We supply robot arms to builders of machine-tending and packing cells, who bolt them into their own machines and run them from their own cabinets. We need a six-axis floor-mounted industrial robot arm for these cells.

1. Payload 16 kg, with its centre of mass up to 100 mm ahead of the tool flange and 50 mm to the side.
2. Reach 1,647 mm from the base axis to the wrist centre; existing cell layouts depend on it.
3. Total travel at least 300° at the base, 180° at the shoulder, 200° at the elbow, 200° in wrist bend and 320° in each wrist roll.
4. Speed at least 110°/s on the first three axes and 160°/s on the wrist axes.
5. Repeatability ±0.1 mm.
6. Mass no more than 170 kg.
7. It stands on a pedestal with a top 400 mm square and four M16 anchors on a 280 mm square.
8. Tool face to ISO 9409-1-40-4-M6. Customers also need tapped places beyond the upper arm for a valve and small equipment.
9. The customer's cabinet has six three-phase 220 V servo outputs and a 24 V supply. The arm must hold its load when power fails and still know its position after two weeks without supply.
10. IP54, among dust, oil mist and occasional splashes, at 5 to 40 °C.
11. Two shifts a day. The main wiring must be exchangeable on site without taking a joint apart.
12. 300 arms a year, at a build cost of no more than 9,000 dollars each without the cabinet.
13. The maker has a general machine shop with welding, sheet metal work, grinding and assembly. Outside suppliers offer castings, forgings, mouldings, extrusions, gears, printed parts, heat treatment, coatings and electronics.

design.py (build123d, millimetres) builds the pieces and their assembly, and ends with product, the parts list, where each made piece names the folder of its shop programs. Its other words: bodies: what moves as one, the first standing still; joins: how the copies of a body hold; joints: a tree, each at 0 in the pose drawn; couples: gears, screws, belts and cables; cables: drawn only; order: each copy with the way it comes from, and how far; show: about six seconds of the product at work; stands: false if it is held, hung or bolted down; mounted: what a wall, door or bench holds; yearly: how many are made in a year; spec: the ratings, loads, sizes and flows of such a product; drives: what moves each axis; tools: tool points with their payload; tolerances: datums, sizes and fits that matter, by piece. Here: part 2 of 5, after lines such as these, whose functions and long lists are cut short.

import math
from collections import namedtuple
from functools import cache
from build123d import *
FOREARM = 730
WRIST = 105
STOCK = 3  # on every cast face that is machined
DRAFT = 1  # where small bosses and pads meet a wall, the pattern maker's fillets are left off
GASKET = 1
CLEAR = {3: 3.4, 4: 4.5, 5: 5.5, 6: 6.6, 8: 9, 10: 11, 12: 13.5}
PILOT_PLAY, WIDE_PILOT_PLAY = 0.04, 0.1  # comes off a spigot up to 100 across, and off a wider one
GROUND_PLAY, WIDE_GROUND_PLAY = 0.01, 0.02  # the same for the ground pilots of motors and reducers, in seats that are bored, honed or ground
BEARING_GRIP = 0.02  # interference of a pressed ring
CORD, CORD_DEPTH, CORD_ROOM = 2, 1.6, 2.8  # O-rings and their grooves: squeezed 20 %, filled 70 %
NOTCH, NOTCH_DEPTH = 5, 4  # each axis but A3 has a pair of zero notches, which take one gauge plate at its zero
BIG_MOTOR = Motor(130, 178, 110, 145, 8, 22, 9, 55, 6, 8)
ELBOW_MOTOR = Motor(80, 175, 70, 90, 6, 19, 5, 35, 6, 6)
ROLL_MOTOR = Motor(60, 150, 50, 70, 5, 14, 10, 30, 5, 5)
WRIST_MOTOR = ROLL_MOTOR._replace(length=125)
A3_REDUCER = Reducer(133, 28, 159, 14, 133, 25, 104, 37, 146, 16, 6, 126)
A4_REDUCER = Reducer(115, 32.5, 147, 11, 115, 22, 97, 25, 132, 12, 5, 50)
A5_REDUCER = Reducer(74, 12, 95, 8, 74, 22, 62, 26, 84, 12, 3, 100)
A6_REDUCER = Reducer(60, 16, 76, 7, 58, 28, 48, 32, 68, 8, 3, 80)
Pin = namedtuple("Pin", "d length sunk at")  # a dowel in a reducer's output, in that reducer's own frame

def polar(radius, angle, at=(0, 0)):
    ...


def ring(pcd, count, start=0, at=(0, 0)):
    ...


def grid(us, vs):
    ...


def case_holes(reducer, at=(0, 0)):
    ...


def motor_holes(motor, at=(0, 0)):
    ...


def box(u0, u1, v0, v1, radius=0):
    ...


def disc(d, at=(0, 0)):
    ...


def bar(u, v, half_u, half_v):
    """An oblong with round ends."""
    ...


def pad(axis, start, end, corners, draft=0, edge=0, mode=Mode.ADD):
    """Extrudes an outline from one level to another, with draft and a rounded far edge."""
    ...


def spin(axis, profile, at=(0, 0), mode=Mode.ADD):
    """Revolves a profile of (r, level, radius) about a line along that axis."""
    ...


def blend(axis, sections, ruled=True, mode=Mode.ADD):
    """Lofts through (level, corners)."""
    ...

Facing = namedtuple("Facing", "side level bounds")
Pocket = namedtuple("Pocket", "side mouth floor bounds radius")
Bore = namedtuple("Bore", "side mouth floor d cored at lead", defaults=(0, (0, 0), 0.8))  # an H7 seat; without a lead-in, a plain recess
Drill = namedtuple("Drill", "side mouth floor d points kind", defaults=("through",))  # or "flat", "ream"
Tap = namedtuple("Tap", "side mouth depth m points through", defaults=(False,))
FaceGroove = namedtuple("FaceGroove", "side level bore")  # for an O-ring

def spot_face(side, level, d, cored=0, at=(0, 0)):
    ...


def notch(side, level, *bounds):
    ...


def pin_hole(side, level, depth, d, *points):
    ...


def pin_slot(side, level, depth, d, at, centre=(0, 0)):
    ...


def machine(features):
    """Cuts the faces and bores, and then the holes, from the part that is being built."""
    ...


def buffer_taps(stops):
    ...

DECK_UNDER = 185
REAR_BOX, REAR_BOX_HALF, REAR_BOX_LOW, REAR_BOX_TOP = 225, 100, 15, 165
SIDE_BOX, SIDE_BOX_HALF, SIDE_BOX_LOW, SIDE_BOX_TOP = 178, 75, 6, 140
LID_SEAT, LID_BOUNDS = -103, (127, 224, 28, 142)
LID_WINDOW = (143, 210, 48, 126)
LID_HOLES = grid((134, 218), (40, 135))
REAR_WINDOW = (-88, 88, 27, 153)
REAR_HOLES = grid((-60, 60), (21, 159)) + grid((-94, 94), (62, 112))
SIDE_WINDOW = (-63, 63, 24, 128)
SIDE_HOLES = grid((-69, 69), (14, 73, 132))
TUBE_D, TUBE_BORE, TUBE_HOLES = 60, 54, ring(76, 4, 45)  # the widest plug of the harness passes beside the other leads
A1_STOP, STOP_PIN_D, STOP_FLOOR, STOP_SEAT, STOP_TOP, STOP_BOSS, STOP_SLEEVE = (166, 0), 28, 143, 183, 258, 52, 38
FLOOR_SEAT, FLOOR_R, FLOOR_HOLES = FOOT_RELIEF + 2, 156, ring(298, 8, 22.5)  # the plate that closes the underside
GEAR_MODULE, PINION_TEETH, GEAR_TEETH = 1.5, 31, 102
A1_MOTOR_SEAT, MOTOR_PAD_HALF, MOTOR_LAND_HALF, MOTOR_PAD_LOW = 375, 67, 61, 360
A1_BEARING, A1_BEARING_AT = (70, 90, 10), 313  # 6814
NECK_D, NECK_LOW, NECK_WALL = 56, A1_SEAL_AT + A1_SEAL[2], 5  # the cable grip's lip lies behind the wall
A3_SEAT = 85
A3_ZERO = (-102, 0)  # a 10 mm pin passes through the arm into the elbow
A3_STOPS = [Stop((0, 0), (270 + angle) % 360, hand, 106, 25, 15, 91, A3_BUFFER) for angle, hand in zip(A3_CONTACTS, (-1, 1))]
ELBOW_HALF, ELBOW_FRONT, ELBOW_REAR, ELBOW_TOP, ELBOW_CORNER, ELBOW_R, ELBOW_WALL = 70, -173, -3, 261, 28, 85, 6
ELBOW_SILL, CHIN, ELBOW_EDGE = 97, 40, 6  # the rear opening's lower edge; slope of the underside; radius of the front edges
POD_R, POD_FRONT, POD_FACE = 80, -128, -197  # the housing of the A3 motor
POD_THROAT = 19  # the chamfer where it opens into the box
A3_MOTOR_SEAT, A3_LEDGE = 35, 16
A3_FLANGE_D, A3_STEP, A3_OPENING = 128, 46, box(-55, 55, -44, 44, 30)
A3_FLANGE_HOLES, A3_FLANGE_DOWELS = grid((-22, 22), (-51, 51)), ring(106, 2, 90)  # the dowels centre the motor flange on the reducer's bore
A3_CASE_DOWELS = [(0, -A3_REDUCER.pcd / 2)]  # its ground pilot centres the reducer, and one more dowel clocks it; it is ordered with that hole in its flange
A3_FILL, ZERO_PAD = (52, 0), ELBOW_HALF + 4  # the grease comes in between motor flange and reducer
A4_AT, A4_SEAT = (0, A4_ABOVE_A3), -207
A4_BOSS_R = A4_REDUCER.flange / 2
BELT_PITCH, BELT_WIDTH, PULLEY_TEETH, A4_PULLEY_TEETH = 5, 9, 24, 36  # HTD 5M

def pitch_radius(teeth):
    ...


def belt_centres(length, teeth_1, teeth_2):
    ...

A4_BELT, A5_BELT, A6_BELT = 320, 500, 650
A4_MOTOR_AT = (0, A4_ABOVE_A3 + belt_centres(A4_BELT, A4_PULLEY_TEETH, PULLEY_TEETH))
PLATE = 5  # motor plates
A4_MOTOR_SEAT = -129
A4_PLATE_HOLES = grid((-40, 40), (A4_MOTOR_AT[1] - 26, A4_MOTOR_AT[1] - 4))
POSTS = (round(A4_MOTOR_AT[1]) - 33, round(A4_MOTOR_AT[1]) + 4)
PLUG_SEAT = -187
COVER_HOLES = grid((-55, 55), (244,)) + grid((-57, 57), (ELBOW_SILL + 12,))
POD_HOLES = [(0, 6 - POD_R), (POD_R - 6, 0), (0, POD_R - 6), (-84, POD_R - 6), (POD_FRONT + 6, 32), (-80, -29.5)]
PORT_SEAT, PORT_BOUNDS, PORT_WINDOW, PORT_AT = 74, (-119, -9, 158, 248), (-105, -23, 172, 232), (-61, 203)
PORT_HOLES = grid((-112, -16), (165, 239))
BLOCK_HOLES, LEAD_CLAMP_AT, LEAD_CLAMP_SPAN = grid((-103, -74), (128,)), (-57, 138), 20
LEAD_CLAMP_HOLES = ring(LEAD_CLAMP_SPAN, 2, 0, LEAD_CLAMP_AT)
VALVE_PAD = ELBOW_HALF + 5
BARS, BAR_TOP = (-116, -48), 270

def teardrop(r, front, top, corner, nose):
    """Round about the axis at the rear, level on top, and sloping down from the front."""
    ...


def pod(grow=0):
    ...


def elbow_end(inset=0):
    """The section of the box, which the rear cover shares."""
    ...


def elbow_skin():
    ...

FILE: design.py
@cache
def elbow_room():
    wall = ELBOW_WALL
    with BuildPart() as throat:  # the core follows the blend into the motor housing, so that the wall stays even
        blend("Y", [(wall - ELBOW_HALF - POD_THROAT + out, box(POD_FRONT + wall - out, ELBOW_REAR - 15, -20, POD_R - wall + out, 24 + out)) for out in (POD_THROAT + 1, -1)])
        pad("Y", -60, -110, teardrop(POD_R + 0.5 - wall, ELBOW_FRONT, ELBOW_TOP, 0, 0), mode=Mode.INTERSECT)
    with BuildPart() as room:
        pad("X", ELBOW_FRONT + wall + 1, ELBOW_REAR + 9, elbow_end(wall))
        pad("Y", wall - ELBOW_HALF + 0.5, ELBOW_HALF - wall - 0.5, teardrop(ELBOW_R - wall - 2, ELBOW_FRONT + wall + 1.5, 150, 0, 18))
        pad("Y", -60, POD_FACE - 8, pod(0.5 - wall))
        add(throat.part)
        spin("Y", [(0, A3_LEDGE), (63, A3_LEDGE), (73, A3_MOTOR_SEAT), (ELBOW_R - 2, A3_STEP + STOCK), (ELBOW_R - 2, 80), (0, 80)], mode=Mode.SUBTRACT)
        pad("Y", ELBOW_HALF - 14, 80, disc(38, (-98, -7)), mode=Mode.SUBTRACT)  # keeps the zero hole blind
        pad("Y", 0, A3_STEP, A3_OPENING)
        pad("Y", A3_MOTOR_SEAT + STOCK, A3_SEAT, disc(A3_FLANGE_D - 2 * STOCK))
        pad("Y", A3_STEP + STOCK, A3_SEAT + 8, disc(A3_REDUCER.pilot - 2 * STOCK))
        pad("X", ELBOW_FRONT + 12, A4_SEAT - 8, disc(A4_REDUCER.pilot - 2 * STOCK, A4_AT))
        pad("X", ELBOW_FRONT + 12, ELBOW_FRONT - 3, disc(46, A4_MOTOR_AT))
        pad("Y", 55, PORT_SEAT + 8, box(*PORT_WINDOW, 8))
        for y in (-40, 40):  # posts for the A4 motor plate
            pad("X", ELBOW_FRONT, A4_MOTOR_SEAT - PLATE + STOCK, box(y - 7, y + 7, *POSTS, 6), mode=Mode.SUBTRACT)
        for y, z in COVER_HOLES:
            pad("X", ELBOW_REAR + 4, ELBOW_REAR - 20, [(y - math.copysign(7, y), z + math.copysign(7, 180 - z), 7), (y * 1.4, z + math.copysign(7, 180 - z)), (y * 1.4, z - math.copysign(20, 180 - z)), (y - math.copysign(7, y), z - math.copysign(20, 180 - z))], mode=Mode.SUBTRACT)
        for at in POD_HOLES:
            pad("Y", POD_FACE - STOCK - 1, POD_FACE + 18, disc(12, at), mode=Mode.SUBTRACT)
    return room.part


A3_PILOT = Bore("+Y", A3_SEAT, A3_STEP, A3_REDUCER.pilot, A3_FLANGE_D - 2 * STOCK)
ELBOW_CUTS = [
    spot_face("+Y", A3_SEAT, 176, 126),
    A3_PILOT,
    Bore("+Y", A3_STEP, A3_MOTOR_SEAT, A3_FLANGE_D, 86, lead=1),
    pin_hole("+Y", A3_MOTOR_SEAT, 7, 5, *A3_FLANGE_DOWELS),
    pin_slot("+Y", A3_SEAT, 7, 5, *A3_CASE_DOWELS),
    Tap("+Y", A3_SEAT, 18, 6, case_holes(A3_REDUCER)),
    pin_hole("+Y", ZERO_PAD, 11, 10, A3_ZERO),
    Tap("+Y", ELBOW_HALF, 7, 5, [(-96, -16)]),
    Pocket("+Y", PORT_SEAT + STOCK + 1, PORT_SEAT, (-124, -4, 153, 253), 10),
    Tap("+Y", PORT_SEAT, 7, 4, PORT_HOLES),
    Drill("+Y", ELBOW_HALF + 3, ELBOW_HALF - ELBOW_WALL - 1, CLEAR[4], BLOCK_HOLES),
    Tap("+Y", VALVE_PAD, 7, 4, grid((-175,), (116, 126, 136))),
    Tap("+Y", VALVE_PAD, 8, 6, [(-175, 100)]),
    Facing("-Y", POD_FACE, (POD_FRONT - 2, POD_R + 2, -POD_R - 2, POD_R + 2)),
    Tap("-Y", POD_FACE, 10, 4, POD_HOLES),
    Drill("-Y", -ELBOW_HALF, ELBOW_WALL + 1 - ELBOW_HALF, CLEAR[4], LEAD_CLAMP_HOLES),
    spot_face("-X", A4_SEAT, A4_REDUCER.flange + 4, A4_REDUCER.pilot - 2 * STOCK, A4_AT),
    Bore("-X", A4_SEAT, ELBOW_FRONT + 8, A4_REDUCER.pilot, A4_REDUCER.pilot - 2 * STOCK, A4_AT),
    Tap("-X", A4_SEAT, 12, A4_REDUCER.screw, case_holes(A4_REDUCER, A4_AT)),
    Drill("-X", A4_SEAT, PLUG_SEAT, 28, [A4_MOTOR_AT], "flat"),
    Tap("-X", PLUG_SEAT, 12, 20, [A4_MOTOR_AT], True),
    Pocket("+X", ELBOW_REAR + STOCK + 3, ELBOW_REAR, (-76, 76, ELBOW_R + 3, ELBOW_TOP + 5), 10),
    Tap("+X", ELBOW_REAR, 13, 5, COVER_HOLES),
    *[Pocket("+X", A4_MOTOR_SEAT - PLATE + STOCK + 1, A4_MOTOR_SEAT - PLATE, (y - 8.5, y + 8.5, POSTS[0] - 3, POSTS[1] + 3), 5) for y in (-40, 40)],
    Tap("+X", A4_MOTOR_SEAT - PLATE, 13, 5, A4_PLATE_HOLES),
    Tap("+X", ELBOW_R + 2, ELBOW_R + 3 - A3_REDUCER.pilot / 2, 8, [A3_FILL], True),
    Tap("+Z", BAR_TOP, 8, 6, grid(BARS, (-36, 36))),
]
ELBOW_JIG = [Tap("+Y", A3_MOTOR_SEAT, 13, 5, A3_FLANGE_HOLES), *buffer_taps(A3_STOPS)]


def make_elbow_housing():
    with BuildPart() as elbow:
        add(elbow_skin())
        add(elbow_room(), mode=Mode.SUBTRACT)
        machine([*ELBOW_CUTS, *ELBOW_JIG])
    return elbow.part


COVER_FACE, COVER_COLLAR, COVER_END, COVER_WALL, COVER_LANDS = ELBOW_REAR + GASKET, 25, 75, 4.5, (37, 10)
COVER_BOSS_D = 30  # inside the cover, round the counterbores of its screws


def cover_sections(inset):
    root = elbow_end(inset + 0.9)
    root[:2] = [(u, 106 + inset, r) for u, _, r in root[:2]]
    end = lambda less: [(u, v, r - inset / 2) for (u, v, _), r in zip(box(-57 + inset + less, 57 - inset - less, 130 + inset + less, 240 - inset - less), (12, 12, 18, 18))]
    return [(COVER_FACE - STOCK - inset, elbow_end(inset)), (COVER_COLLAR - 10, elbow_end(inset + 0.4)), (COVER_COLLAR, root), (COVER_END - 5 - inset / 2, end(0)), (COVER_END - inset, end(5 - inset / 2))]


@cache
def rear_cover_skin():
    with BuildPart() as skin:
        blend("X", cover_sections(0))
    return skin.part


@cache
def rear_cover_room():
    with BuildPart() as room:
        blend("X", cover_sections(COVER_WALL))
        for y, z in COVER_HOLES:
            pad("X", COVER_END, COVER_FACE - 9, disc(COVER_BOSS_D, (y * 1.04, z + math.copysign(2, z - 180))), 2.5, mode=Mode.SUBTRACT)
    return room.part


REAR_COVER_CUTS = [
    Facing("-X", COVER_FACE, (-72, 72, ELBOW_SILL - 2, ELBOW_TOP + 2)),
    Drill("-X", COVER_FACE, COVER_LANDS[0] + 1, CLEAR[5], COVER_HOLES[:2]),
    Drill("-X", COVER_FACE, COVER_LANDS[1] + 1, CLEAR[5], COVER_HOLES[2:]),
    Drill("+X", COVER_END, COVER_LANDS[0], 14, COVER_HOLES[:2], "flat"),
    Drill("+X", COVER_END, COVER_LANDS[1], 10, COVER_HOLES[2:], "flat"),
]


def make_rear_cover():
    with BuildPart() as cover:
        add(rear_cover_skin())
        add(rear_cover_room(), mode=Mode.SUBTRACT)
        machine(REAR_COVER_CUTS)
    return cover.part


# ---------------------------------------------------------------- forearm: origin at the wrist centre
FORK_R, FORK_HALF, FORK_REAR, FORK_BUTT, FORK_GAP, FORK_ROOT, FORK_RIM = 67, 94, 322, 345, 52, 135, 11
FORK_PROW = 95  # between the cheeks the root slopes forward to here, at 45 degrees
FORK_FLOOR = 75  # seat of the wrist motors' plates
FOREARM_TUBE_R, FOREARM_TUBE_WALL = 43, 7
BUTT_JOINT, BUTT = FORK_BUTT - 12, box(-84, 84, -63, 63, 8)  # the tube is a casting of its own, so that a driver reaches its flange before the fork goes on
BUTT_HOLES, BUTT_DOWELS, BUTT_LAND, GRIP_BORE = grid((-73, 73), (-51, 51)), grid((-73, 73), (0,)), FORK_BUTT - 3, 30
A4_ORIGIN = FOREARM + A4_SEAT  # the A4 reducer's seat, from the wrist centre
COLLAR_LENGTH, ADAPTER_DISC, ADAPTER_FACE, ADAPTER_D = 36, 41, 54, 130  # ahead of that seat
FOREARM_END, FOREARM_SEAT = A4_ORIGIN - ADAPTER_DISC, A4_ORIGIN - ADAPTER_FACE
FOREARM_WEB = FOREARM_SEAT - 10
FOREARM_HOLES, FOREARM_DOWEL = ring(116, 8, 22.5), (58, 0)
A5_SEAT = -64
A5_MOTOR_X, A6_MOTOR_X = belt_centres(A5_BELT, PULLEY_TEETH, PULLEY_TEETH), belt_centres(A6_BELT, PULLEY_TEETH, PULLEY_TEETH)
WRIST_PLATE_HOLES = grid((-22, 22), (-48, 48))
SUPPORT_BEARING, SUPPORT_AT = (50, 80, 16), 61  # 6010
FORK_HOLES = grid((11, 104, 197, 290), (-61.5, 61.5)) + [polar(61.5, angle) for angle in (142, 180, 218)]
HATCH_SEAT, HATCH_BOUNDS, HATCH_WINDOW = 71, (172, 317, -52, 52), (186, 303, -38, 38)
HATCH_HOLES = grid((180, 244.5, 309), (-45, 45))
ZERO_LUG_TOP = 73


def cheek(inset=0, rear=0, nose=0):
    r = FORK_R - inset
    return [(nose - r, -r, r), (FORK_REAR - inset - rear, -r, max(14 - inset, 6)), (FORK_REAR - inset - rear, r, max(14 - inset, 6)), (nose - r, r, r)]


def prow(high, wall=0):
    """The root of the fork seen from the side, up to that height."""
    root, front = FORK_ROOT - FORK_R + wall * math.sqrt(2), FORK_PROW + wall
    return [(root + high, -high), (front, root - front, 25 - wall), (front, front - root, 25 - wall), (root + high, high)]


@cache
def forearm_skin():
    high = FORK_R + 15
    with BuildPart() as gap:
        pad("Y", -FORK_GAP, FORK_GAP, [(-high, -high), *prow(high), (-high, high)])
        fillet([e for e in gap.edges() if abs(e.center().Y) > 1 and e.center().X > FORK_PROW - 1], 8)
    with BuildPart() as skin:
        pad("Y", -FORK_HALF - STOCK, FORK_HALF + STOCK, cheek())
        add(gap.part, mode=Mode.SUBTRACT)
        fillet([e for e in skin.edges() if max(abs(v.Y) for v in e.vertices()) < FORK_GAP + 0.1 and (e.center().X < 0 or abs(e.center().Z) > FORK_R - 0.1)], 4)
        pad("X", FORK_REAR - 15, BUTT_JOINT + STOCK, BUTT)
        pad("Z", FORK_R - 2, HATCH_SEAT + STOCK, box(*HATCH_BOUNDS, 6), DRAFT)
        pad("Z", FORK_R - 5, ZERO_LUG_TOP, box(-12, 12, -FORK_GAP - 15, -FORK_GAP - 2, 3), 2, 1)  # zero mark of A5
    return skin.part


@cache
def forearm_room():
    wall = FORK_FLOOR - 8
    with BuildPart() as room:
        pad("X", FORK_ROOT + 7, FORK_REAR - 16, box(-wall, wall, -57, 57, 5))
        pad("Y", 2 - FORK_GAP, FORK_GAP - 2, [*prow(55, 7), (FORK_ROOT + 9, 55), (FORK_ROOT + 9, -55)])
        pad("X", FORK_REAR - 17, BUTT_JOINT - 8, box(5 - wall, wall - 5, -56, 56, 22))
        pad("X", BUTT_JOINT - 9, BUTT_JOINT + 8, disc(2 * FOREARM_TUBE_R))
        pad("Z", 50, HATCH_SEAT + 8, box(*HATCH_WINDOW, 6))
        for y, motor in ((-1, A5_MOTOR_X), (1, A6_MOTOR_X)):
            pad("Y", y * (FORK_FLOOR + STOCK), y * (FORK_HALF + 8), cheek(FORK_RIM))
            pad("Y", y * (FORK_GAP + 7), y * (FORK_FLOOR + 5), box(58, FORK_ROOT - 4, -55, 55, 8))
            pad("Y", y * 60, y * (FORK_FLOOR + 5), box(motor - 33, motor + 33, -33, 41, 4))
        pad("Y", -FORK_FLOOR - 5, 0, disc(A5_REDUCER.nose_d - 2 * STOCK))
        pad("Y", -FORK_FLOOR - 5, A5_SEAT - STOCK, disc(A5_REDUCER.flange - 2))
        pad("Y", -1, FORK_FLOOR + 5, disc(SUPPORT_BEARING[1] - 2 * STOCK))
    return room.part


def plate_holes(motor_x):
    return [(motor_x + u, v) for u, v in WRIST_PLATE_HOLES]


A5_PILOT = Bore("-Y", A5_SEAT, 1 - FORK_GAP, A5_REDUCER.nose_d, 68)
FOREARM_CUTS = [
    *[feature for side, y, motor in (("-Y", -1, A5_MOTOR_X), ("+Y", 1, A6_MOTOR_X)) for feature in (
        Facing(side, y * FORK_HALF, (-FORK_R - 2, FORK_REAR + 2, -FORK_R - 2, FORK_R + 2)),
        Pocket(side, y * (FORK_FLOOR + STOCK + 1), y * FORK_FLOOR, (motor - 39, motor + 39, -55.5, 55.5), 6),
        Tap(side, y * FORK_HALF, 10, 4, FORK_HOLES),
        Tap(side, y * FORK_FLOOR, 8, 5, plate_holes(motor), True))],
    Bore("-Y", -FORK_FLOOR - STOCK - 1, A5_SEAT, A5_REDUCER.flange + 4, 68, lead=0),
    A5_PILOT,
    Tap("-Y", A5_SEAT, 8, A5_REDUCER.screw, case_holes(A5_REDUCER)),
    Bore("+Y", FORK_FLOOR + STOCK, FORK_GAP - 1, SUPPORT_BEARING[1], 74),  # the outer ring slides, so that the A5 reducer alone locates the wrist
    Facing("+Z", HATCH_SEAT, (HATCH_BOUNDS[0] - 2, HATCH_BOUNDS[1] + 2, -54, 54)),
    Tap("+Z", HATCH_SEAT, 8, 4, HATCH_HOLES),
    notch("+Z", ZERO_LUG_TOP, -NOTCH / 2, NOTCH / 2, -FORK_GAP - 20, 3 - FORK_GAP),
    Tap("-Y", BUTT[0][0], 6, 4, [(FORK_REAR + 5, -40)]),
    Facing("+X", BUTT_JOINT, (-86, 86, -65, 65)),
    Tap("+X", BUTT_JOINT, 17.5, 8, BUTT_HOLES),
    pin_hole("+X", BUTT_JOINT, 11, 8, *BUTT_DOWELS),
]


def make_forearm():
    with BuildPart() as forearm:
        add(forearm_skin())
        add(forearm_room(), mode=Mode.SUBTRACT)
        machine(FOREARM_CUTS)
    return forearm.part


@cache
def forearm_tube_skin():
    r, face = FOREARM_TUBE_R, FOREARM_WEB - 6
    with BuildPart() as skin:
        pad("X", BUTT_JOINT - STOCK, FORK_BUTT, BUTT, 0, 3)
        spin("X", [(0, FORK_BUTT - 2), (r + 8, FORK_BUTT - 2), (r + 7, FORK_BUTT + 0.3), (r, FORK_BUTT + 0.6, 5), (r, face - 10, 10), (r + 8, face, 2), (A4_BOSS_R, face, 2),
                   (A4_BOSS_R, FOREARM_END + STOCK), (0, FOREARM_END + STOCK)])
    return skin.part


@cache
def forearm_tube_room():
    r, grip, pilot = FOREARM_TUBE_R - FOREARM_TUBE_WALL, GRIP_BORE / 2 - STOCK, ADAPTER_D / 2 - STOCK
    with BuildPart() as room:
        spin("X", [(0, BUTT_JOINT - 8), (grip, BUTT_JOINT - 8), (grip, BUTT_JOINT + 8), (r, BUTT_JOINT + 8, 5), (r, FOREARM_SEAT + STOCK), (pilot, FOREARM_SEAT + STOCK), (pilot, FOREARM_END + 8), (0, FOREARM_END + 8)])
    return room.part


FOREARM_TUBE_CUTS = [
    Facing("-X", BUTT_JOINT, (-86, 86, -65, 65)),
    Bore("-X", BUTT_JOINT, BUTT_JOINT + 9, GRIP_BORE, GRIP_BORE - 2 * STOCK),
    Drill("-X", BUTT_JOINT, FORK_BUTT, CLEAR[8], BUTT_HOLES),
    pin_hole("-X", BUTT_JOINT, FORK_BUTT - BUTT_JOINT, 8, BUTT_DOWELS[0]),
    pin_slot("-X", BUTT_JOINT, FORK_BUTT + 1 - BUTT_JOINT, 8, BUTT_DOWELS[1]),
    Drill("-X", BUTT_JOINT, FORK_BUTT + 1, 12, FOREARM_HOLES, "flat"),  # let the screws of the flange and their driver through
    Drill("-X", FOREARM_WEB - 7, FOREARM_WEB, 12, FOREARM_HOLES, "flat"),
    spot_face("+X", FOREARM_END, A4_REDUCER.flange + 4, ADAPTER_D - 2 * STOCK),
    Bore("+X", FOREARM_END, FOREARM_SEAT, ADAPTER_D, 70),
    notch("+X", FOREARM_END, -NOTCH / 2, NOTCH / 2, A4_BOSS_R - 5, A4_BOSS_R + 7),
    Drill("+X", FOREARM_SEAT, FOREARM_WEB, CLEAR[6], FOREARM_HOLES),
    pin_hole("+X", FOREARM_SEAT, 9, 6, FOREARM_DOWEL),
    Drill("+X", FORK_BUTT, BUTT_LAND, 14, BUTT_HOLES, "flat"),
]


def make_forearm_tube():
    with BuildPart() as tube:
        add(forearm_tube_skin())
        add(forearm_tube_room(), mode=Mode.SUBTRACT)
        machine(FOREARM_TUBE_CUTS)
    return tube.part


# The fork cover lies on z = 0, with x along the forearm from the wrist centre.
FORK_COVER_SKIRT, FORK_COVER_TOP, FORK_COVER_BEVEL, FORK_COVER_LAND = 8, 23, 20, 5


@cache
def fork_cover_skin():
    with BuildPart() as skin:
        blend("Z", [(-STOCK, cheek(-0.1)), (FORK_COVER_SKIRT, cheek(0.2)), (FORK_COVER_TOP, cheek(FORK_COVER_BEVEL, -8))])
        for y in (-1, 1):  # scallops at the nose
            pad("Z", FORK_COVER_SKIRT - 1, FORK_COVER_TOP + 1, [(-80, y * 13), (-40, y * 13, 8), (-40, y * 70), (-80, y * 70)], -3, mode=Mode.SUBTRACT)
    return skin.part


@cache
def fork_cover_room():
    with BuildPart() as room:
        blend("Z", [(-STOCK - 1, cheek(FORK_RIM, 0, 22)), (FORK_COVER_SKIRT, cheek(FORK_RIM + 0.3, 0, 22)), (FORK_COVER_TOP - 4, cheek(FORK_COVER_BEVEL + 3, -6, 11))])
    return room.part


FORK_COVER_CUTS = [
    Facing("-Z", 0, (-FORK_R - 2, FORK_REAR + 2, -FORK_R - 2, FORK_R + 2)),
    Drill("-Z", 0, FORK_COVER_LAND + 1, CLEAR[4], FORK_HOLES),
    Drill("+Z", 17, FORK_COVER_LAND, 8, FORK_HOLES, "flat"),
]


def make_fork_cover():
    with BuildPart() as cover:
        add(fork_cover_skin())
        add(fork_cover_room(), mode=Mode.SUBTRACT)
        machine(FORK_COVER_CUTS)
    return cover.part


# ---------------------------------------------------------------- wrist body: origin at the wrist centre
WRIST_R, WRIST_HALF, NOSE_R, A6_SEAT = 48, 48, 45, -56
A5_FACE = A5_SEAT - A5_REDUCER.thick + A5_REDUCER.face
WRIST_WEB = A5_FACE + 10
A5_OUTPUT_HOLES, SEAT_HOLES, CAP_HOLES = ring(46, 8, 22.5), ring(69, 6), ring(83, 4)
SEAT_SPIGOT, WRIST_PAD, A5_DOWEL = 60, 53, (23, 0)
# A pin on A5, tight in the body, slides into the reducer and centres the body on it. Its hole is bored in one set-up with that of the bearing seat, whose spigot is tight too.
# The support bearing's C3 clearance and its H7 bore take up the play of that pin and of the reducer's pilot, and the seat's run-out
CENTRE_PIN = Pin(16, 32, 8, (0, 0))
CENTRE_GRIP = 0.02  # under size of its hole, so that the aluminium still grips it when warm
CENTRE_BORE = Bore("-Y", A5_FACE, WRIST_WEB + 3, CENTRE_PIN.d - CENTRE_GRIP, lead=0.5)


@cache
def wrist_skin():
    with BuildPart() as skin:
        edge = WRIST_HALF + STOCK
        spin("Y", [(0, -edge), (WRIST_R, -edge, 6), (WRIST_R, edge, 6), (0, edge)])
        pad("X", 0, A6_SEAT - STOCK, disc(2 * NOSE_R))
        pad("Z", 30, WRIST_PAD, box(-22, 20, -17, 17, 6), 3, 2)
    return skin.part


@cache
def wrist_room():
    with BuildPart() as room:
        spin("Y", [(0, WRIST_WEB + 2), (27.5, WRIST_WEB + 2, 1), (27.5, -24), (38, -18, 4), (38, 26, 4), (27, 32), (27, WRIST_HALF + 8), (0, WRIST_HALF + 8)])
        pad("X", -10, A6_SEAT - 8, disc(A6_REDUCER.pilot - 2 * STOCK))
    return room.part


WRIST_CUTS = [
    spot_face("+Y", WRIST_HALF, 100, 54),
    Bore("+Y", WRIST_HALF, 30, SEAT_SPIGOT, 54),
    Drill("+Y", WRIST_WEB + 4, WRIST_WEB, 8, A5_OUTPUT_HOLES, "flat"),
    Tap("+Y", WRIST_HALF, 10, 4, SEAT_HOLES),
    spot_face("-Y", -WRIST_HALF, 100),
    Bore("-Y", -WRIST_HALF, A5_FACE, A5_REDUCER.output + 1, lead=0),
    CENTRE_BORE,
    Drill("-Y", A5_FACE, WRIST_WEB + 3, CLEAR[4], A5_OUTPUT_HOLES),
    pin_hole("-Y", A5_FACE, 8, 4, A5_DOWEL),
    spot_face("-X", A6_SEAT, 94, 54),
    Bore("-X", A6_SEAT, A6_SEAT + A6_REDUCER.depth + 3, A6_REDUCER.pilot, 54),
    Tap("-X", A6_SEAT, 10.5, 3, case_holes(A6_REDUCER)),
    Tap("-X", A6_SEAT, 8, 3, CAP_HOLES),
    Tap("+Z", WRIST_PAD, 16, 8, [(0, 0)], True),
    notch("+Z", WRIST_PAD, -NOTCH / 2, NOTCH / 2, -22, -8),
]
WRIST_VENT = Tap("-Z", -WRIST_R, 11, 8, [(0, 0)], True)


def make_wrist_body():
    with BuildPart() as body:
        add(wrist_skin())
        add(wrist_room(), mode=Mode.SUBTRACT)
        machine([*WRIST_CUTS, WRIST_VENT])
    return body.part


# ---------------------------------------------------------------- turned pieces: profiles are (r, z, chamfer) about z
KEY_DEPTH = {3: (1.8, 1.4), 5: (3, 2.3), 6: (3.5, 2.8)}  # DIN 6885: in the shaft, in the hub


def spigot(d):
    return (d - (PILOT_PLAY if d <= 100 else WIDE_PILOT_PLAY)) / 2


def ground_pilot(d):
    return (d - (GROUND_PLAY if d <= 100 else WIDE_GROUND_PLAY)) / 2


def chamfered(profile):
    spots, corners = [Vector(*p[:2]) for p in profile], []
    for k, (spot, (_, _, *size)) in enumerate(zip(spots, profile)):
        neighbours = (spots[k - 1], spots[(k + 1) % len(spots)]) if size else ()
        corners += [spot + (other - spot).normalized() * size[0] for other in neighbours] or [spot]
    return [(round(c.X, 4), round(c.Y, 4)) for c in corners]


def hub_keyway(bore, width, low, high):
    pad("Z", low, high, box(0, bore / 2 + KEY_DEPTH[width][1], -width / 2, width / 2), mode=Mode.SUBTRACT)


def shaft_keyway(d, width, middle, length):
    return Pocket("+X", d / 2, d / 2 - KEY_DEPTH[width][0], (-width / 2, width / 2, middle - length / 2, middle + length / 2), width / 2)


def half_tooth(radius, pitch_r, module, backlash):
    """Half the angle of an involute tooth at that radius, in degrees."""
    involute = lambda r: math.tan(a := math.acos(min(pitch_r * math.cos(math.radians(20)) / r, 1))) - a
    return math.degrees((math.pi * module / 2 - backlash) / (2 * pitch_r) + involute(pitch_r) - involute(radius))


BACKLASH = 0.06


def spur_gaps(teeth, low, high):
    """Cuts the gaps of a spur gear, leaving a tooth on +x."""
    r, step = GEAR_MODULE * teeth / 2, 360 / teeth
    radii = [r - 1.25 * GEAR_MODULE, r, r + GEAR_MODULE + 0.2]
    rise = [Vector(*polar(q, half_tooth(q, r, GEAR_MODULE, BACKLASH)), low) for q in radii]
    fall = [Vector(*polar(q, step - half_tooth(q, r, GEAR_MODULE, BACKLASH)), low) for q in radii]
    gap = Solid.extrude(Face(Wire([Edge.make_three_point_arc(*rise), Edge.make_line(rise[2], fall[2]), Edge.make_three_point_arc(*fall[::-1]), Edge.make_line(fall[0], rise[0])])), (0, 0, high - low))
    with PolarLocations(0, teeth):
        add(gap, mode=Mode.SUBTRACT)


TUBE_FLANGE, TUBE_TOP = 6, NECK_LOW - DECK_UNDER
CABLE_TUBE = [(TUBE_BORE / 2, -TUBE_FLANGE, 1.5), (44, -TUBE_FLANGE, 0.5), (44, 0, 0.5), (spigot(TUBE_D), 0), (spigot(TUBE_D), TUBE_TOP, 1), (TUBE_BORE / 2, TUBE_TOP, 1.2)]
CABLE_TUBE_CUTS = [Drill("-Z", -TUBE_FLANGE, 0, CLEAR[4], TUBE_HOLES)]


def make_cable_tube():
    with BuildPart() as tube:
        spin("Z", chamfered(CABLE_TUBE))
        machine(CABLE_TUBE_CUTS)
    return tube.part


GEAR_AT, GEAR_WIDTH, GEAR_BORE, GEAR_PILOT, GEAR_SINK, GEAR_HOLES = 292, 18, 62, 72, 13.6, ring(104, 6)
GEAR_R, GEAR_SHOULDER = GEAR_MODULE * (GEAR_TEETH + 2) / 2, A1_BEARING_AT - GEAR_AT

GEAR_JOURNAL = A1_BEARING[0] + BEARING_GRIP
CENTRE_GEAR = [(GEAR_PILOT / 2, 0, 0.5), (GEAR_R, 0), (GEAR_R, GEAR_WIDTH), (37.5, GEAR_WIDTH, 1), (37.5, GEAR_SHOULDER), (GEAR_JOURNAL / 2, GEAR_SHOULDER),
               (GEAR_JOURNAL / 2, GEAR_SHOULDER + 9.5, 0.8), (GEAR_BORE / 2, GEAR_SHOULDER + 9.5, 0.5), (GEAR_BORE / 2, 4), (GEAR_PILOT / 2, 4)]


def make_centre_gear():
    with BuildPart() as gear:
        spin("Z", chamfered(CENTRE_GEAR))
        sunk_holes(GEAR_HOLES, GEAR_WIDTH, 6, GEAR_SINK)
        spur_gaps(GEAR_TEETH, 0, GEAR_WIDTH)
    return gear.part


PINION_LENGTH, PINION_WIDTH, PINION_R = A1_MOTOR_SEAT - BIG_MOTOR.shoulder - GEAR_AT + 1, 20, GEAR_MODULE * (PINION_TEETH + 2) / 2
PINION = [(BIG_MOTOR.shaft / 2, 0, 0.5), (17, 0, 0.5), (17, PINION_LENGTH - PINION_WIDTH, 1), (PINION_R, PINION_LENGTH - PINION_WIDTH), (PINION_R, PINION_LENGTH), (BIG_MOTOR.shaft / 2, PINION_LENGTH, 0.5)]


def make_pinion():
    with BuildPart() as pinion:
        spin("Z", chamfered(PINION))
        hub_keyway(BIG_MOTOR.shaft, BIG_MOTOR.key, 0, PINION_LENGTH)
        spur_gaps(PINION_TEETH, PINION_LENGTH - PINION_WIDTH, PINION_LENGTH)
    return pinion.part


A3_FLANGE, FLANGE_GROOVE_AT = 12, 2.5
FLANGE_GROOVE = (A3_FLANGE_D, A3_FLANGE_D - 2 * CORD_DEPTH, FLANGE_GROOVE_AT, CORD_ROOM)  # seat, groove, place, width
FLANGE_R, FLANGE_CORD = spigot(A3_FLANGE_D), ELBOW_MOTOR.spigot + 2.4
MOTOR_FLANGE = [(ELBOW_MOTOR.spigot / 2, 0, 0.3), (FLANGE_R, 0, 0.8), (FLANGE_R, A3_FLANGE, 0.5), (ELBOW_MOTOR.spigot / 2, A3_FLANGE, 0.5)]
MOTOR_FLANGE_CUTS = [FaceGroove("-Z", 0, FLANGE_CORD), Drill("-Z", 0, A3_FLANGE, CLEAR[5], A3_FLANGE_HOLES), Tap("-Z", 0, A3_FLANGE, 6, motor_holes(ELBOW_MOTOR), True),
                     pin_hole("-Z", 0, 6, 5, A3_FLANGE_DOWELS[1]), pin_slot("-Z", 0, 6, 5, A3_FLANGE_DOWELS[0])]


def make_motor_flange():
    with BuildPart() as flange:
        spin("Z", chamfered(MOTOR_FLANGE))
        cord_groove(A3_FLANGE_D, FLANGE_GROOVE_AT + CORD_ROOM / 2)
        machine(MOTOR_FLANGE_CUTS)
    return flange.part


STOP_PIN = [(0, 0), (spigot(STOP_PIN_D), 0, 1), (spigot(STOP_PIN_D), STOP_TOP - STOP_FLOOR, 1), (0, STOP_TOP - STOP_FLOOR)]


def make_stop_pin():
    with BuildPart() as pin:
        spin("Z", chamfered(STOP_PIN))
    return pin.part


# The collar sits on the A4 reducer's flange, under the same screws.
A4_SEAL, COLLAR_LAND = (100, 115, 9), 30
A4_SEAL_AT = COLLAR_LENGTH - A4_SEAL[2]
COLLAR = [(A4_REDUCER.nose_d / 2, A4_REDUCER.thick, 0.8), (A4_BOSS_R, A4_REDUCER.thick, 0.3), (A4_BOSS_R, COLLAR_LENGTH, 1), (A4_SEAL[1] / 2, COLLAR_LENGTH, 0.8), (A4_SEAL[1] / 2, A4_SEAL_AT), (54, A4_SEAL_AT),
          (54, A4_REDUCER.face - 0.5), (A4_REDUCER.nose_d / 2, A4_REDUCER.face - 0.5)]
COLLAR_CUTS = [Drill("+Z", COLLAR_LENGTH, COLLAR_LAND, 10, case_holes(A4_REDUCER), "flat"), Drill("+Z", COLLAR_LAND, A4_REDUCER.thick, CLEAR[5], case_holes(A4_REDUCER)),
               notch("+Z", COLLAR_LENGTH, -NOTCH / 2, NOTCH / 2, -A4_BOSS_R - 7, 5 - A4_BOSS_R)]


def make_collar():
    with BuildPart() as collar:
        spin("Z", chamfered(COLLAR))
        machine(COLLAR_CUTS)
    return collar.part


GUIDE_D, GUIDE_BORE, GUIDE_LENGTH, ADAPTER_LAND, A4_OUTPUT_HOLES, A4_DOWEL = 34, 30, 120, 34, ring(72, 12), polar(43, 15)
GUIDE_FLANGE, GUIDE_HOLES, A4_SHAFT, A4_SHAFT_TOP = 3, ring(45, 3), (36, 44), A4_REDUCER.face + 1
ADAPTER = [(A4_REDUCER.output / 2, A4_REDUCER.face - 2, 0.3), (A4_SEAL[0] / 2, A4_REDUCER.face - 2, 0.7), (A4_SEAL[0] / 2, ADAPTER_DISC), (spigot(ADAPTER_D), ADAPTER_DISC, 0.5), (spigot(ADAPTER_D), ADAPTER_FACE, 1),
           (GUIDE_D / 2, ADAPTER_FACE, 0.8), (GUIDE_D / 2, A4_SHAFT_TOP + 1), (25, A4_SHAFT_TOP + 1), (25, A4_REDUCER.face), (A4_REDUCER.output / 2, A4_REDUCER.face)]
ADAPTER_CUTS = [Drill("+Z", ADAPTER_FACE, ADAPTER_LAND, 10, A4_OUTPUT_HOLES, "flat"), Drill("+Z", ADAPTER_LAND, A4_REDUCER.face, CLEAR[5], A4_OUTPUT_HOLES),
                Tap("+Z", ADAPTER_FACE, ADAPTER_FACE - ADAPTER_DISC, 6, FOREARM_HOLES, True), Tap("+Z", ADAPTER_FACE, 7, 3, GUIDE_HOLES),
                pin_slot("-Z", A4_REDUCER.face, 10, 5, A4_DOWEL), pin_hole("+Z", ADAPTER_FACE, 8, 6, FOREARM_DOWEL)]


def make_adapter():
    with BuildPart() as adapter:
        spin("Z", chamfered(ADAPTER))
        machine(ADAPTER_CUTS)
    return adapter.part


GUIDE_TUBE = [(GUIDE_BORE / 2, -GUIDE_LENGTH, 0.8), (GUIDE_D / 2 - 0.06, -GUIDE_LENGTH, 0.5), (GUIDE_D / 2 - 0.06, 0), (27, 0), (27, GUIDE_FLANGE, 0.5), (GUIDE_BORE / 2, GUIDE_FLANGE, 1)]
GUIDE_TUBE_CUTS = [Drill("+Z", GUIDE_FLANGE, 0, CLEAR[3], GUIDE_HOLES)]


def make_guide_tube():
    with BuildPart() as tube:
        spin("Z", chamfered(GUIDE_TUBE))
        machine(GUIDE_TUBE_CUTS)
    return tube.part


BELT_LAND, GROOVE_DEPTH, GROOVE_R, GROOVE_FLARE, GROOVE_TIP = 0.57, 2.2, 1.6, 10, 0.5  # HTD 5M: the groove opens to 4.3 over its rounded tips
PULLEY_HUB, PULLEY_TEETH_AT, PULLEY_LENGTH, PULLEY_FLANGE, BELT_AT = 7, 8.5, 21, 42, 14.5
A4_INPUT, A4_INPUT_END, A4_INPUT_HOLES = 54, 39.5, ring(45, 6, 180 / A4_PULLEY_TEETH)
A4_BELT_AT = A4_MOTOR_SEAT - ROLL_MOTOR.shoulder - BELT_AT - A4_SEAT - A4_INPUT_END
A4_TEETH = (A4_BELT_AT - 5.5, A4_BELT_AT + 7)


def tip_radius(teeth):
    return round(pitch_radius(teeth) - BELT_LAND, 2)


def toothed(teeth):
    """The outline of a pulley. Each groove is a V, rounded at its bottom and its tips; the first lies on +x."""
    tip, slope = tip_radius(teeth), math.sin(math.radians(GROOVE_FLARE))
    apex = tip - GROOVE_DEPTH + GROOVE_R - GROOVE_R / slope
    mouth = GROOVE_FLARE - math.degrees(math.asin(apex * slope / tip))
    return [(*polar(r, k * 360 / teeth + angle), radius) for k in range(teeth) for r, angle, radius in ((tip, -mouth, GROOVE_TIP), (apex, 0, GROOVE_R), (tip, mouth, GROOVE_TIP))]


def belt_grooves(teeth, low, high):
    with BuildPart() as gaps:
        pad("Z", low, high, disc(2 * tip_radius(teeth) + 2))
        pad("Z", low, high, toothed(teeth), mode=Mode.SUBTRACT)
    add(gaps.part, mode=Mode.SUBTRACT)


BELT_PULLEY = [(ROLL_MOTOR.shaft / 2, 0, 0.3), (12, 0, 1), (12, PULLEY_HUB), (PULLEY_FLANGE / 2, PULLEY_HUB), (PULLEY_FLANGE / 2, PULLEY_TEETH_AT), (tip_radius(PULLEY_TEETH), PULLEY_TEETH_AT),
               (tip_radius(PULLEY_TEETH), PULLEY_LENGTH), (ROLL_MOTOR.shaft / 2, PULLEY_LENGTH, 0.3)]


def make_belt_pulley():
    with BuildPart() as pulley:
        spin("Z", chamfered(BELT_PULLEY))
        hub_keyway(ROLL_MOTOR.shaft, ROLL_MOTOR.key, 0, PULLEY_LENGTH)
        belt_grooves(PULLEY_TEETH, PULLEY_TEETH_AT, PULLEY_LENGTH)
    return pulley.part


# Its flange lies ahead of the A4 belt, and that of the motor's pulley behind it, so that both take the belt from their open ends.
HOLLOW_PULLEY = [(A4_INPUT / 2, -2, 0.5), (31, -2, 0.5), (31, A4_TEETH[0]), (tip_radius(A4_PULLEY_TEETH), A4_TEETH[0]), (tip_radius(A4_PULLEY_TEETH), A4_TEETH[1]),
                 (A4_SHAFT[0] / 2, A4_TEETH[1], 0.5), (A4_SHAFT[0] / 2, 0), (A4_INPUT / 2, 0)]
HOLLOW_PULLEY_CUTS = [Drill("+Z", A4_TEETH[1], 0, CLEAR[4], A4_INPUT_HOLES)]


def make_hollow_pulley():
    with BuildPart() as pulley:
        spin("Z", chamfered(HOLLOW_PULLEY))
        machine(HOLLOW_PULLEY_CUTS)
        belt_grooves(A4_PULLEY_TEETH, *A4_TEETH)
    return pulley.part


# Bearing seat, cross shaft and spacer: z is the distance from the wrist centre.
SHAFT_BEARING, SHAFT_BEARINGS_AT = (15, 32, 9), (48, 73)  # 6002
SHAFT_SEAL, SEAT_START, SUPPORT_RING = (20, 30, 7), 39, 1.5  # the seal keeps the mitre gears' grease from the belt; two rings hold the pulley off the circlip's lugs
SHAFT_SEAL_AT = SEAT_START + SHAFT_SEAL[2]
SEAT_FLANGE, SEAT_END = WRIST_HALF + 8, 89
SEAT_R, JACK_HOLES = (SEAT_SPIGOT + BEARING_GRIP) / 2, ring(69, 2, 90)  # its screws draw the spigot home, and two of them jack it out
OUTER_CLIP_AT, INNER_CLIP_AT = SUPPORT_AT + SUPPORT_BEARING[2], SHAFT_BEARINGS_AT[1] + SHAFT_BEARING[2]
SEAT_GROOVES = [(SUPPORT_BEARING[0], 47, OUTER_CLIP_AT, 2.15), (SHAFT_BEARING[1], 33.7, INNER_CLIP_AT, 1.3)]  # DIN 471 and 472: seat, groove, place, width
BEARING_SEAT = [(SHAFT_SEAL[1] / 2, SEAT_START, 0.5), (SEAT_R, SEAT_START, 0.8), (SEAT_R, WRIST_HALF), (39, WRIST_HALF, 0.3), (39, SEAT_FLANGE, 0.5), (28, SEAT_FLANGE), (28, SUPPORT_AT), (SUPPORT_BEARING[0] / 2, SUPPORT_AT),
                (SUPPORT_BEARING[0] / 2, SEAT_END, 1), (SHAFT_BEARING[1] / 2, SEAT_END, 0.8), (SHAFT_BEARING[1] / 2, SHAFT_BEARINGS_AT[0]), (14, SHAFT_BEARINGS_AT[0]), (14, SHAFT_SEAL_AT), (SHAFT_SEAL[1] / 2, SHAFT_SEAL_AT)]
BEARING_SEAT_CUTS = [Drill("+Z", SEAT_FLANGE, WRIST_HALF, CLEAR[4], SEAT_HOLES), Tap("+Z", SEAT_FLANGE, SEAT_FLANGE - WRIST_HALF, 4, JACK_HOLES, True)]


def make_bearing_seat():
    with BuildPart() as part:
        spin("Z", chamfered(BEARING_SEAT))
        for d, groove, at, width in SEAT_GROOVES:
            spin("Z", box(groove / 2, d - groove / 2, at, at + width), mode=Mode.SUBTRACT)
        machine(BEARING_SEAT_CUTS)
    return part.part


MITRE_BORE, MITRE_BACK, MITRE_TIP, MITRE_KEY = 10, 36, 14, (3, 26, 14)  # key: width, middle, length
PULLEYS_AT = FORK_FLOOR + WRIST_MOTOR.shoulder
PULLEY_KEY = (ROLL_MOTOR.key, 10, 16)  # its middle, from the pulley's hub
CROSS_END = PULLEYS_AT + PULLEY_LENGTH - 1
CROSS_SHAFT = [(0, MITRE_TIP), (MITRE_BORE / 2 - 0.01, MITRE_TIP, 0.5), (MITRE_BORE / 2 - 0.01, MITRE_BACK), (SHAFT_SEAL[0] / 2, MITRE_BACK, 1), (SHAFT_SEAL[0] / 2, SHAFT_BEARINGS_AT[0]),
               (SHAFT_BEARING[0] / 2, SHAFT_BEARINGS_AT[0]), (SHAFT_BEARING[0] / 2, PULLEYS_AT - 0.5, 0.3), (ROLL_MOTOR.shaft / 2 - 0.01, PULLEYS_AT - 0.5), (ROLL_MOTOR.shaft / 2 - 0.01, CROSS_END, 0.5), (0, CROSS_END)]
CROSS_SHAFT_CUTS = [shaft_keyway(MITRE_BORE, *MITRE_KEY), shaft_keyway(ROLL_MOTOR.shaft, PULLEY_KEY[0], PULLEYS_AT + PULLEY_KEY[1], PULLEY_KEY[2]), Tap("+Z", CROSS_END, 15, 5, [(0, 0)])]


def make_cross_shaft():
    with BuildPart() as shaft:
        spin("Z", chamfered(CROSS_SHAFT))
        machine(CROSS_SHAFT_CUTS)
    return shaft.part


SPACER = [(7.6, SHAFT_BEARINGS_AT[0] + SHAFT_BEARING[2], 0.3), (9.5, SHAFT_BEARINGS_AT[0] + SHAFT_BEARING[2]), (9.5, SHAFT_BEARINGS_AT[1]), (7.6, SHAFT_BEARINGS_AT[1], 0.3)]


def make_spacer():
    with BuildPart() as spacer:
        spin("Z", chamfered(SPACER))
    return spacer.part


CAP_STEP, CAP_LENGTH, CAP_NOSE_R, A6_SEAL = 14, 40, 38, (50, 65, 8)
A6_SEAL_AT = CAP_LENGTH - A6_SEAL[2]
WRIST_CAP = [(A6_REDUCER.flange / 2, 0, 0.5), (NOSE_R, 0, 0.5), (NOSE_R, CAP_STEP, 0.5), (CAP_NOSE_R, CAP_STEP), (CAP_NOSE_R, CAP_LENGTH, 2), (A6_SEAL[1] / 2, CAP_LENGTH, 0.8), (A6_SEAL[1] / 2, A6_SEAL_AT),
             (30, A6_SEAL_AT), (30, 11), (A6_REDUCER.flange / 2, 11)]
WRIST_CAP_CUTS = [Drill("-Z", 0, CAP_STEP, CLEAR[3], CAP_HOLES), notch("+Z", CAP_LENGTH, CAP_NOSE_R - 3.5, CAP_NOSE_R + 6, -NOTCH / 2, NOTCH / 2)]


def make_wrist_cap():
    with BuildPart() as cap:
        spin("Z", chamfered(WRIST_CAP))
        machine(WRIST_CAP_CUTS)
    return cap.part


# The face is ISO 9409-1-40-4-M6: rim 50 h8, recess 25 H7, four M6 and a 6 H7 pin hole on a circle of 40.
FLANGE_THICK, FLANGE_LAND, FLANGE_PILOT, A6_OUTPUT_HOLES = WRIST + A6_SEAT - A6_REDUCER.face, 8, 20, ring(38, 8, 22.5)
TOOL_PIN_DEPTH, A6_DOWEL = 8, (0, -20)  # in line with the tool's pin hole
TOOL_FLANGE = [(spigot(FLANGE_PILOT), -3, 0.5), (spigot(FLANGE_PILOT), 0), (25, 0, 0.5), (25, FLANGE_THICK, 1), (12.5, FLANGE_THICK, 0.5), (12.5, FLANGE_THICK - 6), (4, FLANGE_THICK - 6), (4, -3)]
TOOL_FLANGE_CUTS = [Drill("+Z", FLANGE_THICK, FLANGE_LAND, 6, A6_OUTPUT_HOLES, "flat"), Drill("+Z", FLANGE_LAND, 0, CLEAR[3], A6_OUTPUT_HOLES),
                    Tap("+Z", FLANGE_THICK, 9, 6, ring(40, 4, 45)), pin_hole("+Z", FLANGE_THICK, TOOL_PIN_DEPTH, 6, A6_DOWEL), pin_hole("+Z", FLANGE_THICK, FLANGE_THICK, 4, A6_DOWEL),
                    notch("+Z", FLANGE_THICK, 22, 31, -NOTCH / 2, NOTCH / 2)]


def make_tool_flange():
    with BuildPart() as flange:
        spin("Z", chamfered(TOOL_FLANGE))
        machine(TOOL_FLANGE_CUTS)
        floor = FLANGE_THICK - TOOL_PIN_DEPTH
        spin("Z", [(0, floor - 1.7), (2.9, floor - 0.7), (2.9, floor), (0, floor)], A6_DOWEL, Mode.SUBTRACT)  # the drill's point under the tool's pin hole
    return flange.part


# ---------------------------------------------------------------- flat pieces: they lie on z = 0
LID, THICK_LID, REAR_PLATE, GASKET_FREE, SINK = 2, 4, 5, 1.2, 9
LID_OUTLINE = box(LID_BOUNDS[0] + 1, LID_BOUNDS[1] - 1, LID_BOUNDS[2] + 1, LID_BOUNDS[3] - 1, 3)
REAR_OUTLINE = box(-REAR_BOX_HALF, REAR_BOX_HALF, REAR_BOX_LOW, REAR_BOX_TOP, 6)
SIDE_OUTLINE = box(-SIDE_BOX_HALF, SIDE_BOX_HALF, SIDE_BOX_LOW, SIDE_BOX_TOP, 6)
SOCKETS_AT = [(-8, 90), (48, 90)]  # Han 10 B housings: cut-out 35 x 60, holes 32 x 83
SOCKET_HOLES = [(y + u, z + v) for y, z in SOCKETS_AT for u, v in grid((-16, 16), (-41.5, 41.5))]
RELIEF_AT, RELIEF_POSTS, RELIEF_POST = (20, 90), grid((-45, 78), (55, 125)), 90  # the harness's strain relief behind the sockets
LID_PLUGS = grid((162, 192), (70,))
BOARD_AT, BOARD_SIZE, BOARD_THICK, BOARD_HOLES, STANDOFF = 78, (90, 70), 1.6, grid((-40, 40), (-30, 30)), 10
BOARD_POSTS, BOARD_PLUG = [(u, BOARD_AT + v) for u, v in BOARD_HOLES], (0, -20)
CELL_AT, CELL_PEGS = (-26, 16), ((2.75, 6), (49.23, -6))  # Keystone 2460 holder for an AA cell: its plus pin, and its pegs from there


def holes(d, points, thick):
    machine([Drill("+Z", thick, 0, d, points)])


def sunk_holes(points, thick, m=4, sink=SINK):
    with Locations(*[(u, v, thick) for u, v in points]):
        CounterSinkHole(CLEAR[m] / 2, sink / 2, counter_sink_angle=90)


def window(corners, thick):
    pad("Z", 0, thick, corners, mode=Mode.SUBTRACT)


def make_base_lid():
    with BuildPart() as lid:
        pad("Z", 0, LID, LID_OUTLINE)
        holes(CLEAR[4], LID_HOLES, LID)
        holes(3.4, LID_PLUGS, LID)
    return lid.part


def make_floor_plate():
    with BuildPart() as plate:
        pad("Z", 0, LID, disc(2 * FLOOR_R))
        holes(CLEAR[4], FLOOR_HOLES, LID)
    return plate.part


def make_battery_lid():
    with BuildPart() as lid:
        pad("Z", 0, LID, SIDE_OUTLINE)
        holes(CLEAR[4], SIDE_HOLES, LID)
        holes(CLEAR[3], BOARD_POSTS, LID)
    return lid.part


def make_connector_plate():
    with BuildPart() as plate:
        pad("Z", 0, REAR_PLATE, REAR_OUTLINE)
        for y, z in SOCKETS_AT:
            window(box(y - 17.5, y + 17.5, z - 30, z + 30, 2), REAR_PLATE)
        holes(CLEAR[4], REAR_HOLES, REAR_PLATE)
        holes(CLEAR[5], RELIEF_POSTS, REAR_PLATE)
        holes(4, SOCKET_HOLES, REAR_PLATE)
    return plate.part


def make_relief_plate():
    with BuildPart() as plate:
        pad("Z", 0, PLATE, box(-53, 86, 47, 133, 8))
        holes(CLEAR[5], RELIEF_POSTS, PLATE)
        holes(NECK_D, [RELIEF_AT], PLATE)
    return plate.part


def make_motor_lid():
    with BuildPart() as lid:
        pad("Z", 0, THICK_LID, pod(0.5))
        sunk_holes(POD_HOLES, THICK_LID)
    return lid.part


GLAND = 40  # M40 x 1.5; the plugs of the trunks pass its hole one after the other


def make_port_plate():
    with BuildPart() as plate:
        pad("Z", 0, LID, box(*PORT_BOUNDS, 8))
        holes(CLEAR[4], PORT_HOLES, LID)
        holes(GLAND + 0.5, [PORT_AT], LID)
    return plate.part


def make_hatch():
    with BuildPart() as hatch:
        pad("Z", 0, THICK_LID, box(*HATCH_BOUNDS, 6))
        sunk_holes(HATCH_HOLES, THICK_LID)
    return hatch.part


def make_wrist_motor_plate():
    with BuildPart() as plate:
        pad("Z", 0, PLATE, box(-34, 34, -55, 55, 6))
        holes(WRIST_MOTOR.spigot + 0.4, [(0, 0)], PLATE)
        holes(5, motor_holes(WRIST_MOTOR), PLATE)
        for u, v in WRIST_PLATE_HOLES:  # slots to tension the belt
            window(bar(u, v, 5.5, CLEAR[5] / 2), PLATE)
    return plate.part


def make_roll_motor_plate():
    with BuildPart() as plate:
        pad("Z", 0, PLATE, box(-47, 47, -37, 32, 6))
        holes(ROLL_MOTOR.spigot + 0.4, [(0, 0)], PLATE)
        holes(5, motor_holes(ROLL_MOTOR), PLATE)
        for u, v in A4_PLATE_HOLES:  # slots to tension the belt
            window(bar(u, v - A4_MOTOR_AT[1], CLEAR[5] / 2, 5.5), PLATE)
    return plate.part


def make_pulley_washer():  # the pulley's second flange
    with BuildPart() as washer:
        pad("Z", 0, LID, disc(PULLEY_FLANGE))
        holes(CLEAR[5], [(0, 0)], LID)
    return washer.part


def make_pinion_washer():
    with BuildPart() as washer:
        pad("Z", 0, PLATE, disc(32))
        holes(CLEAR[8], [(0, 0)], PLATE)
    return washer.part


# outline, opening, screw holes and their size
GASKETS = {
    "Floor gasket": (bar(0, 0, FLOOR_R, FLOOR_R), bar(0, 0, FLOOR_R - 14, FLOOR_R - 14), FLOOR_HOLES, CLEAR[4]),
    "Base lid gasket": (box(*LID_BOUNDS, 4), box(*LID_WINDOW, 8), LID_HOLES, CLEAR[4]),
    "Battery lid gasket": (SIDE_OUTLINE, box(*SIDE_WINDOW, 6), SIDE_HOLES, CLEAR[4]),
    "Connector gasket": (REAR_OUTLINE, box(*REAR_WINDOW, 6), REAR_HOLES, CLEAR[4]),
    "Motor lid gasket": (pod(), pod(-12), POD_HOLES, CLEAR[4]),
    "Port gasket": (box(*PORT_BOUNDS, 8), box(*PORT_WINDOW, 8), PORT_HOLES, CLEAR[4]),
    "Rear cover gasket": (elbow_end(), [(side * y, z, 5) for side in (1, -1) for y, z in ((40, 104), (63, 126), (63, 225), (37, 253))[::side]], COVER_HOLES, CLEAR[5]),
    "Hatch gasket": (box(*HATCH_BOUNDS, 6), box(*HATCH_WINDOW, 6), HATCH_HOLES, CLEAR[4]),
    "Fork gasket": (cheek(), cheek(FORK_RIM), FORK_HOLES, CLEAR[4]),
}


def make_gasket(name):
    outer, opening, points, d = GASKETS[name]
    with BuildPart() as gasket:
        pad("Z", 0, GASKET_FREE, outer)
        window(opening, GASKET_FREE)
        holes(d, points, GASKET_FREE)
    return gasket.part


def make_floor_gasket():
    return make_gasket("Floor gasket")


def make_base_lid_gasket():
    return make_gasket("Base lid gasket")


def make_battery_lid_gasket():
    return make_gasket("Battery lid gasket")


def make_connector_gasket():
    return make_gasket("Connector gasket")


def make_motor_lid_gasket():
    return make_gasket("Motor lid gasket")


def make_port_gasket():
    return make_gasket("Port gasket")


def make_rear_cover_gasket():
    return make_gasket("Rear cover gasket")


def make_hatch_gasket():
    return make_gasket("Hatch gasket")


def make_fork_gasket():
    return make_gasket("Fork gasket")


def make_battery_board():
    with BuildPart() as board:
        pad("Z", 0, BOARD_THICK, box(-BOARD_SIZE[0] / 2, BOARD_SIZE[0] / 2, -BOARD_SIZE[1] / 2, BOARD_SIZE[1] / 2))
        holes(3.2, BOARD_HOLES, BOARD_THICK)
        holes(2.64, [(CELL_AT[0] + u, CELL_AT[1] + v) for u, v in CELL_PEGS], BOARD_THICK)
    return board.part


POWER_TRUNK, SIGNAL_TRUNK, CLAMP_HEIGHT = 12, 10, 20
TRUNK_X = {POWER_TRUNK: 5.5, SIGNAL_TRUNK: -6.5}
CLAMP_SQUEEZE = 0.5
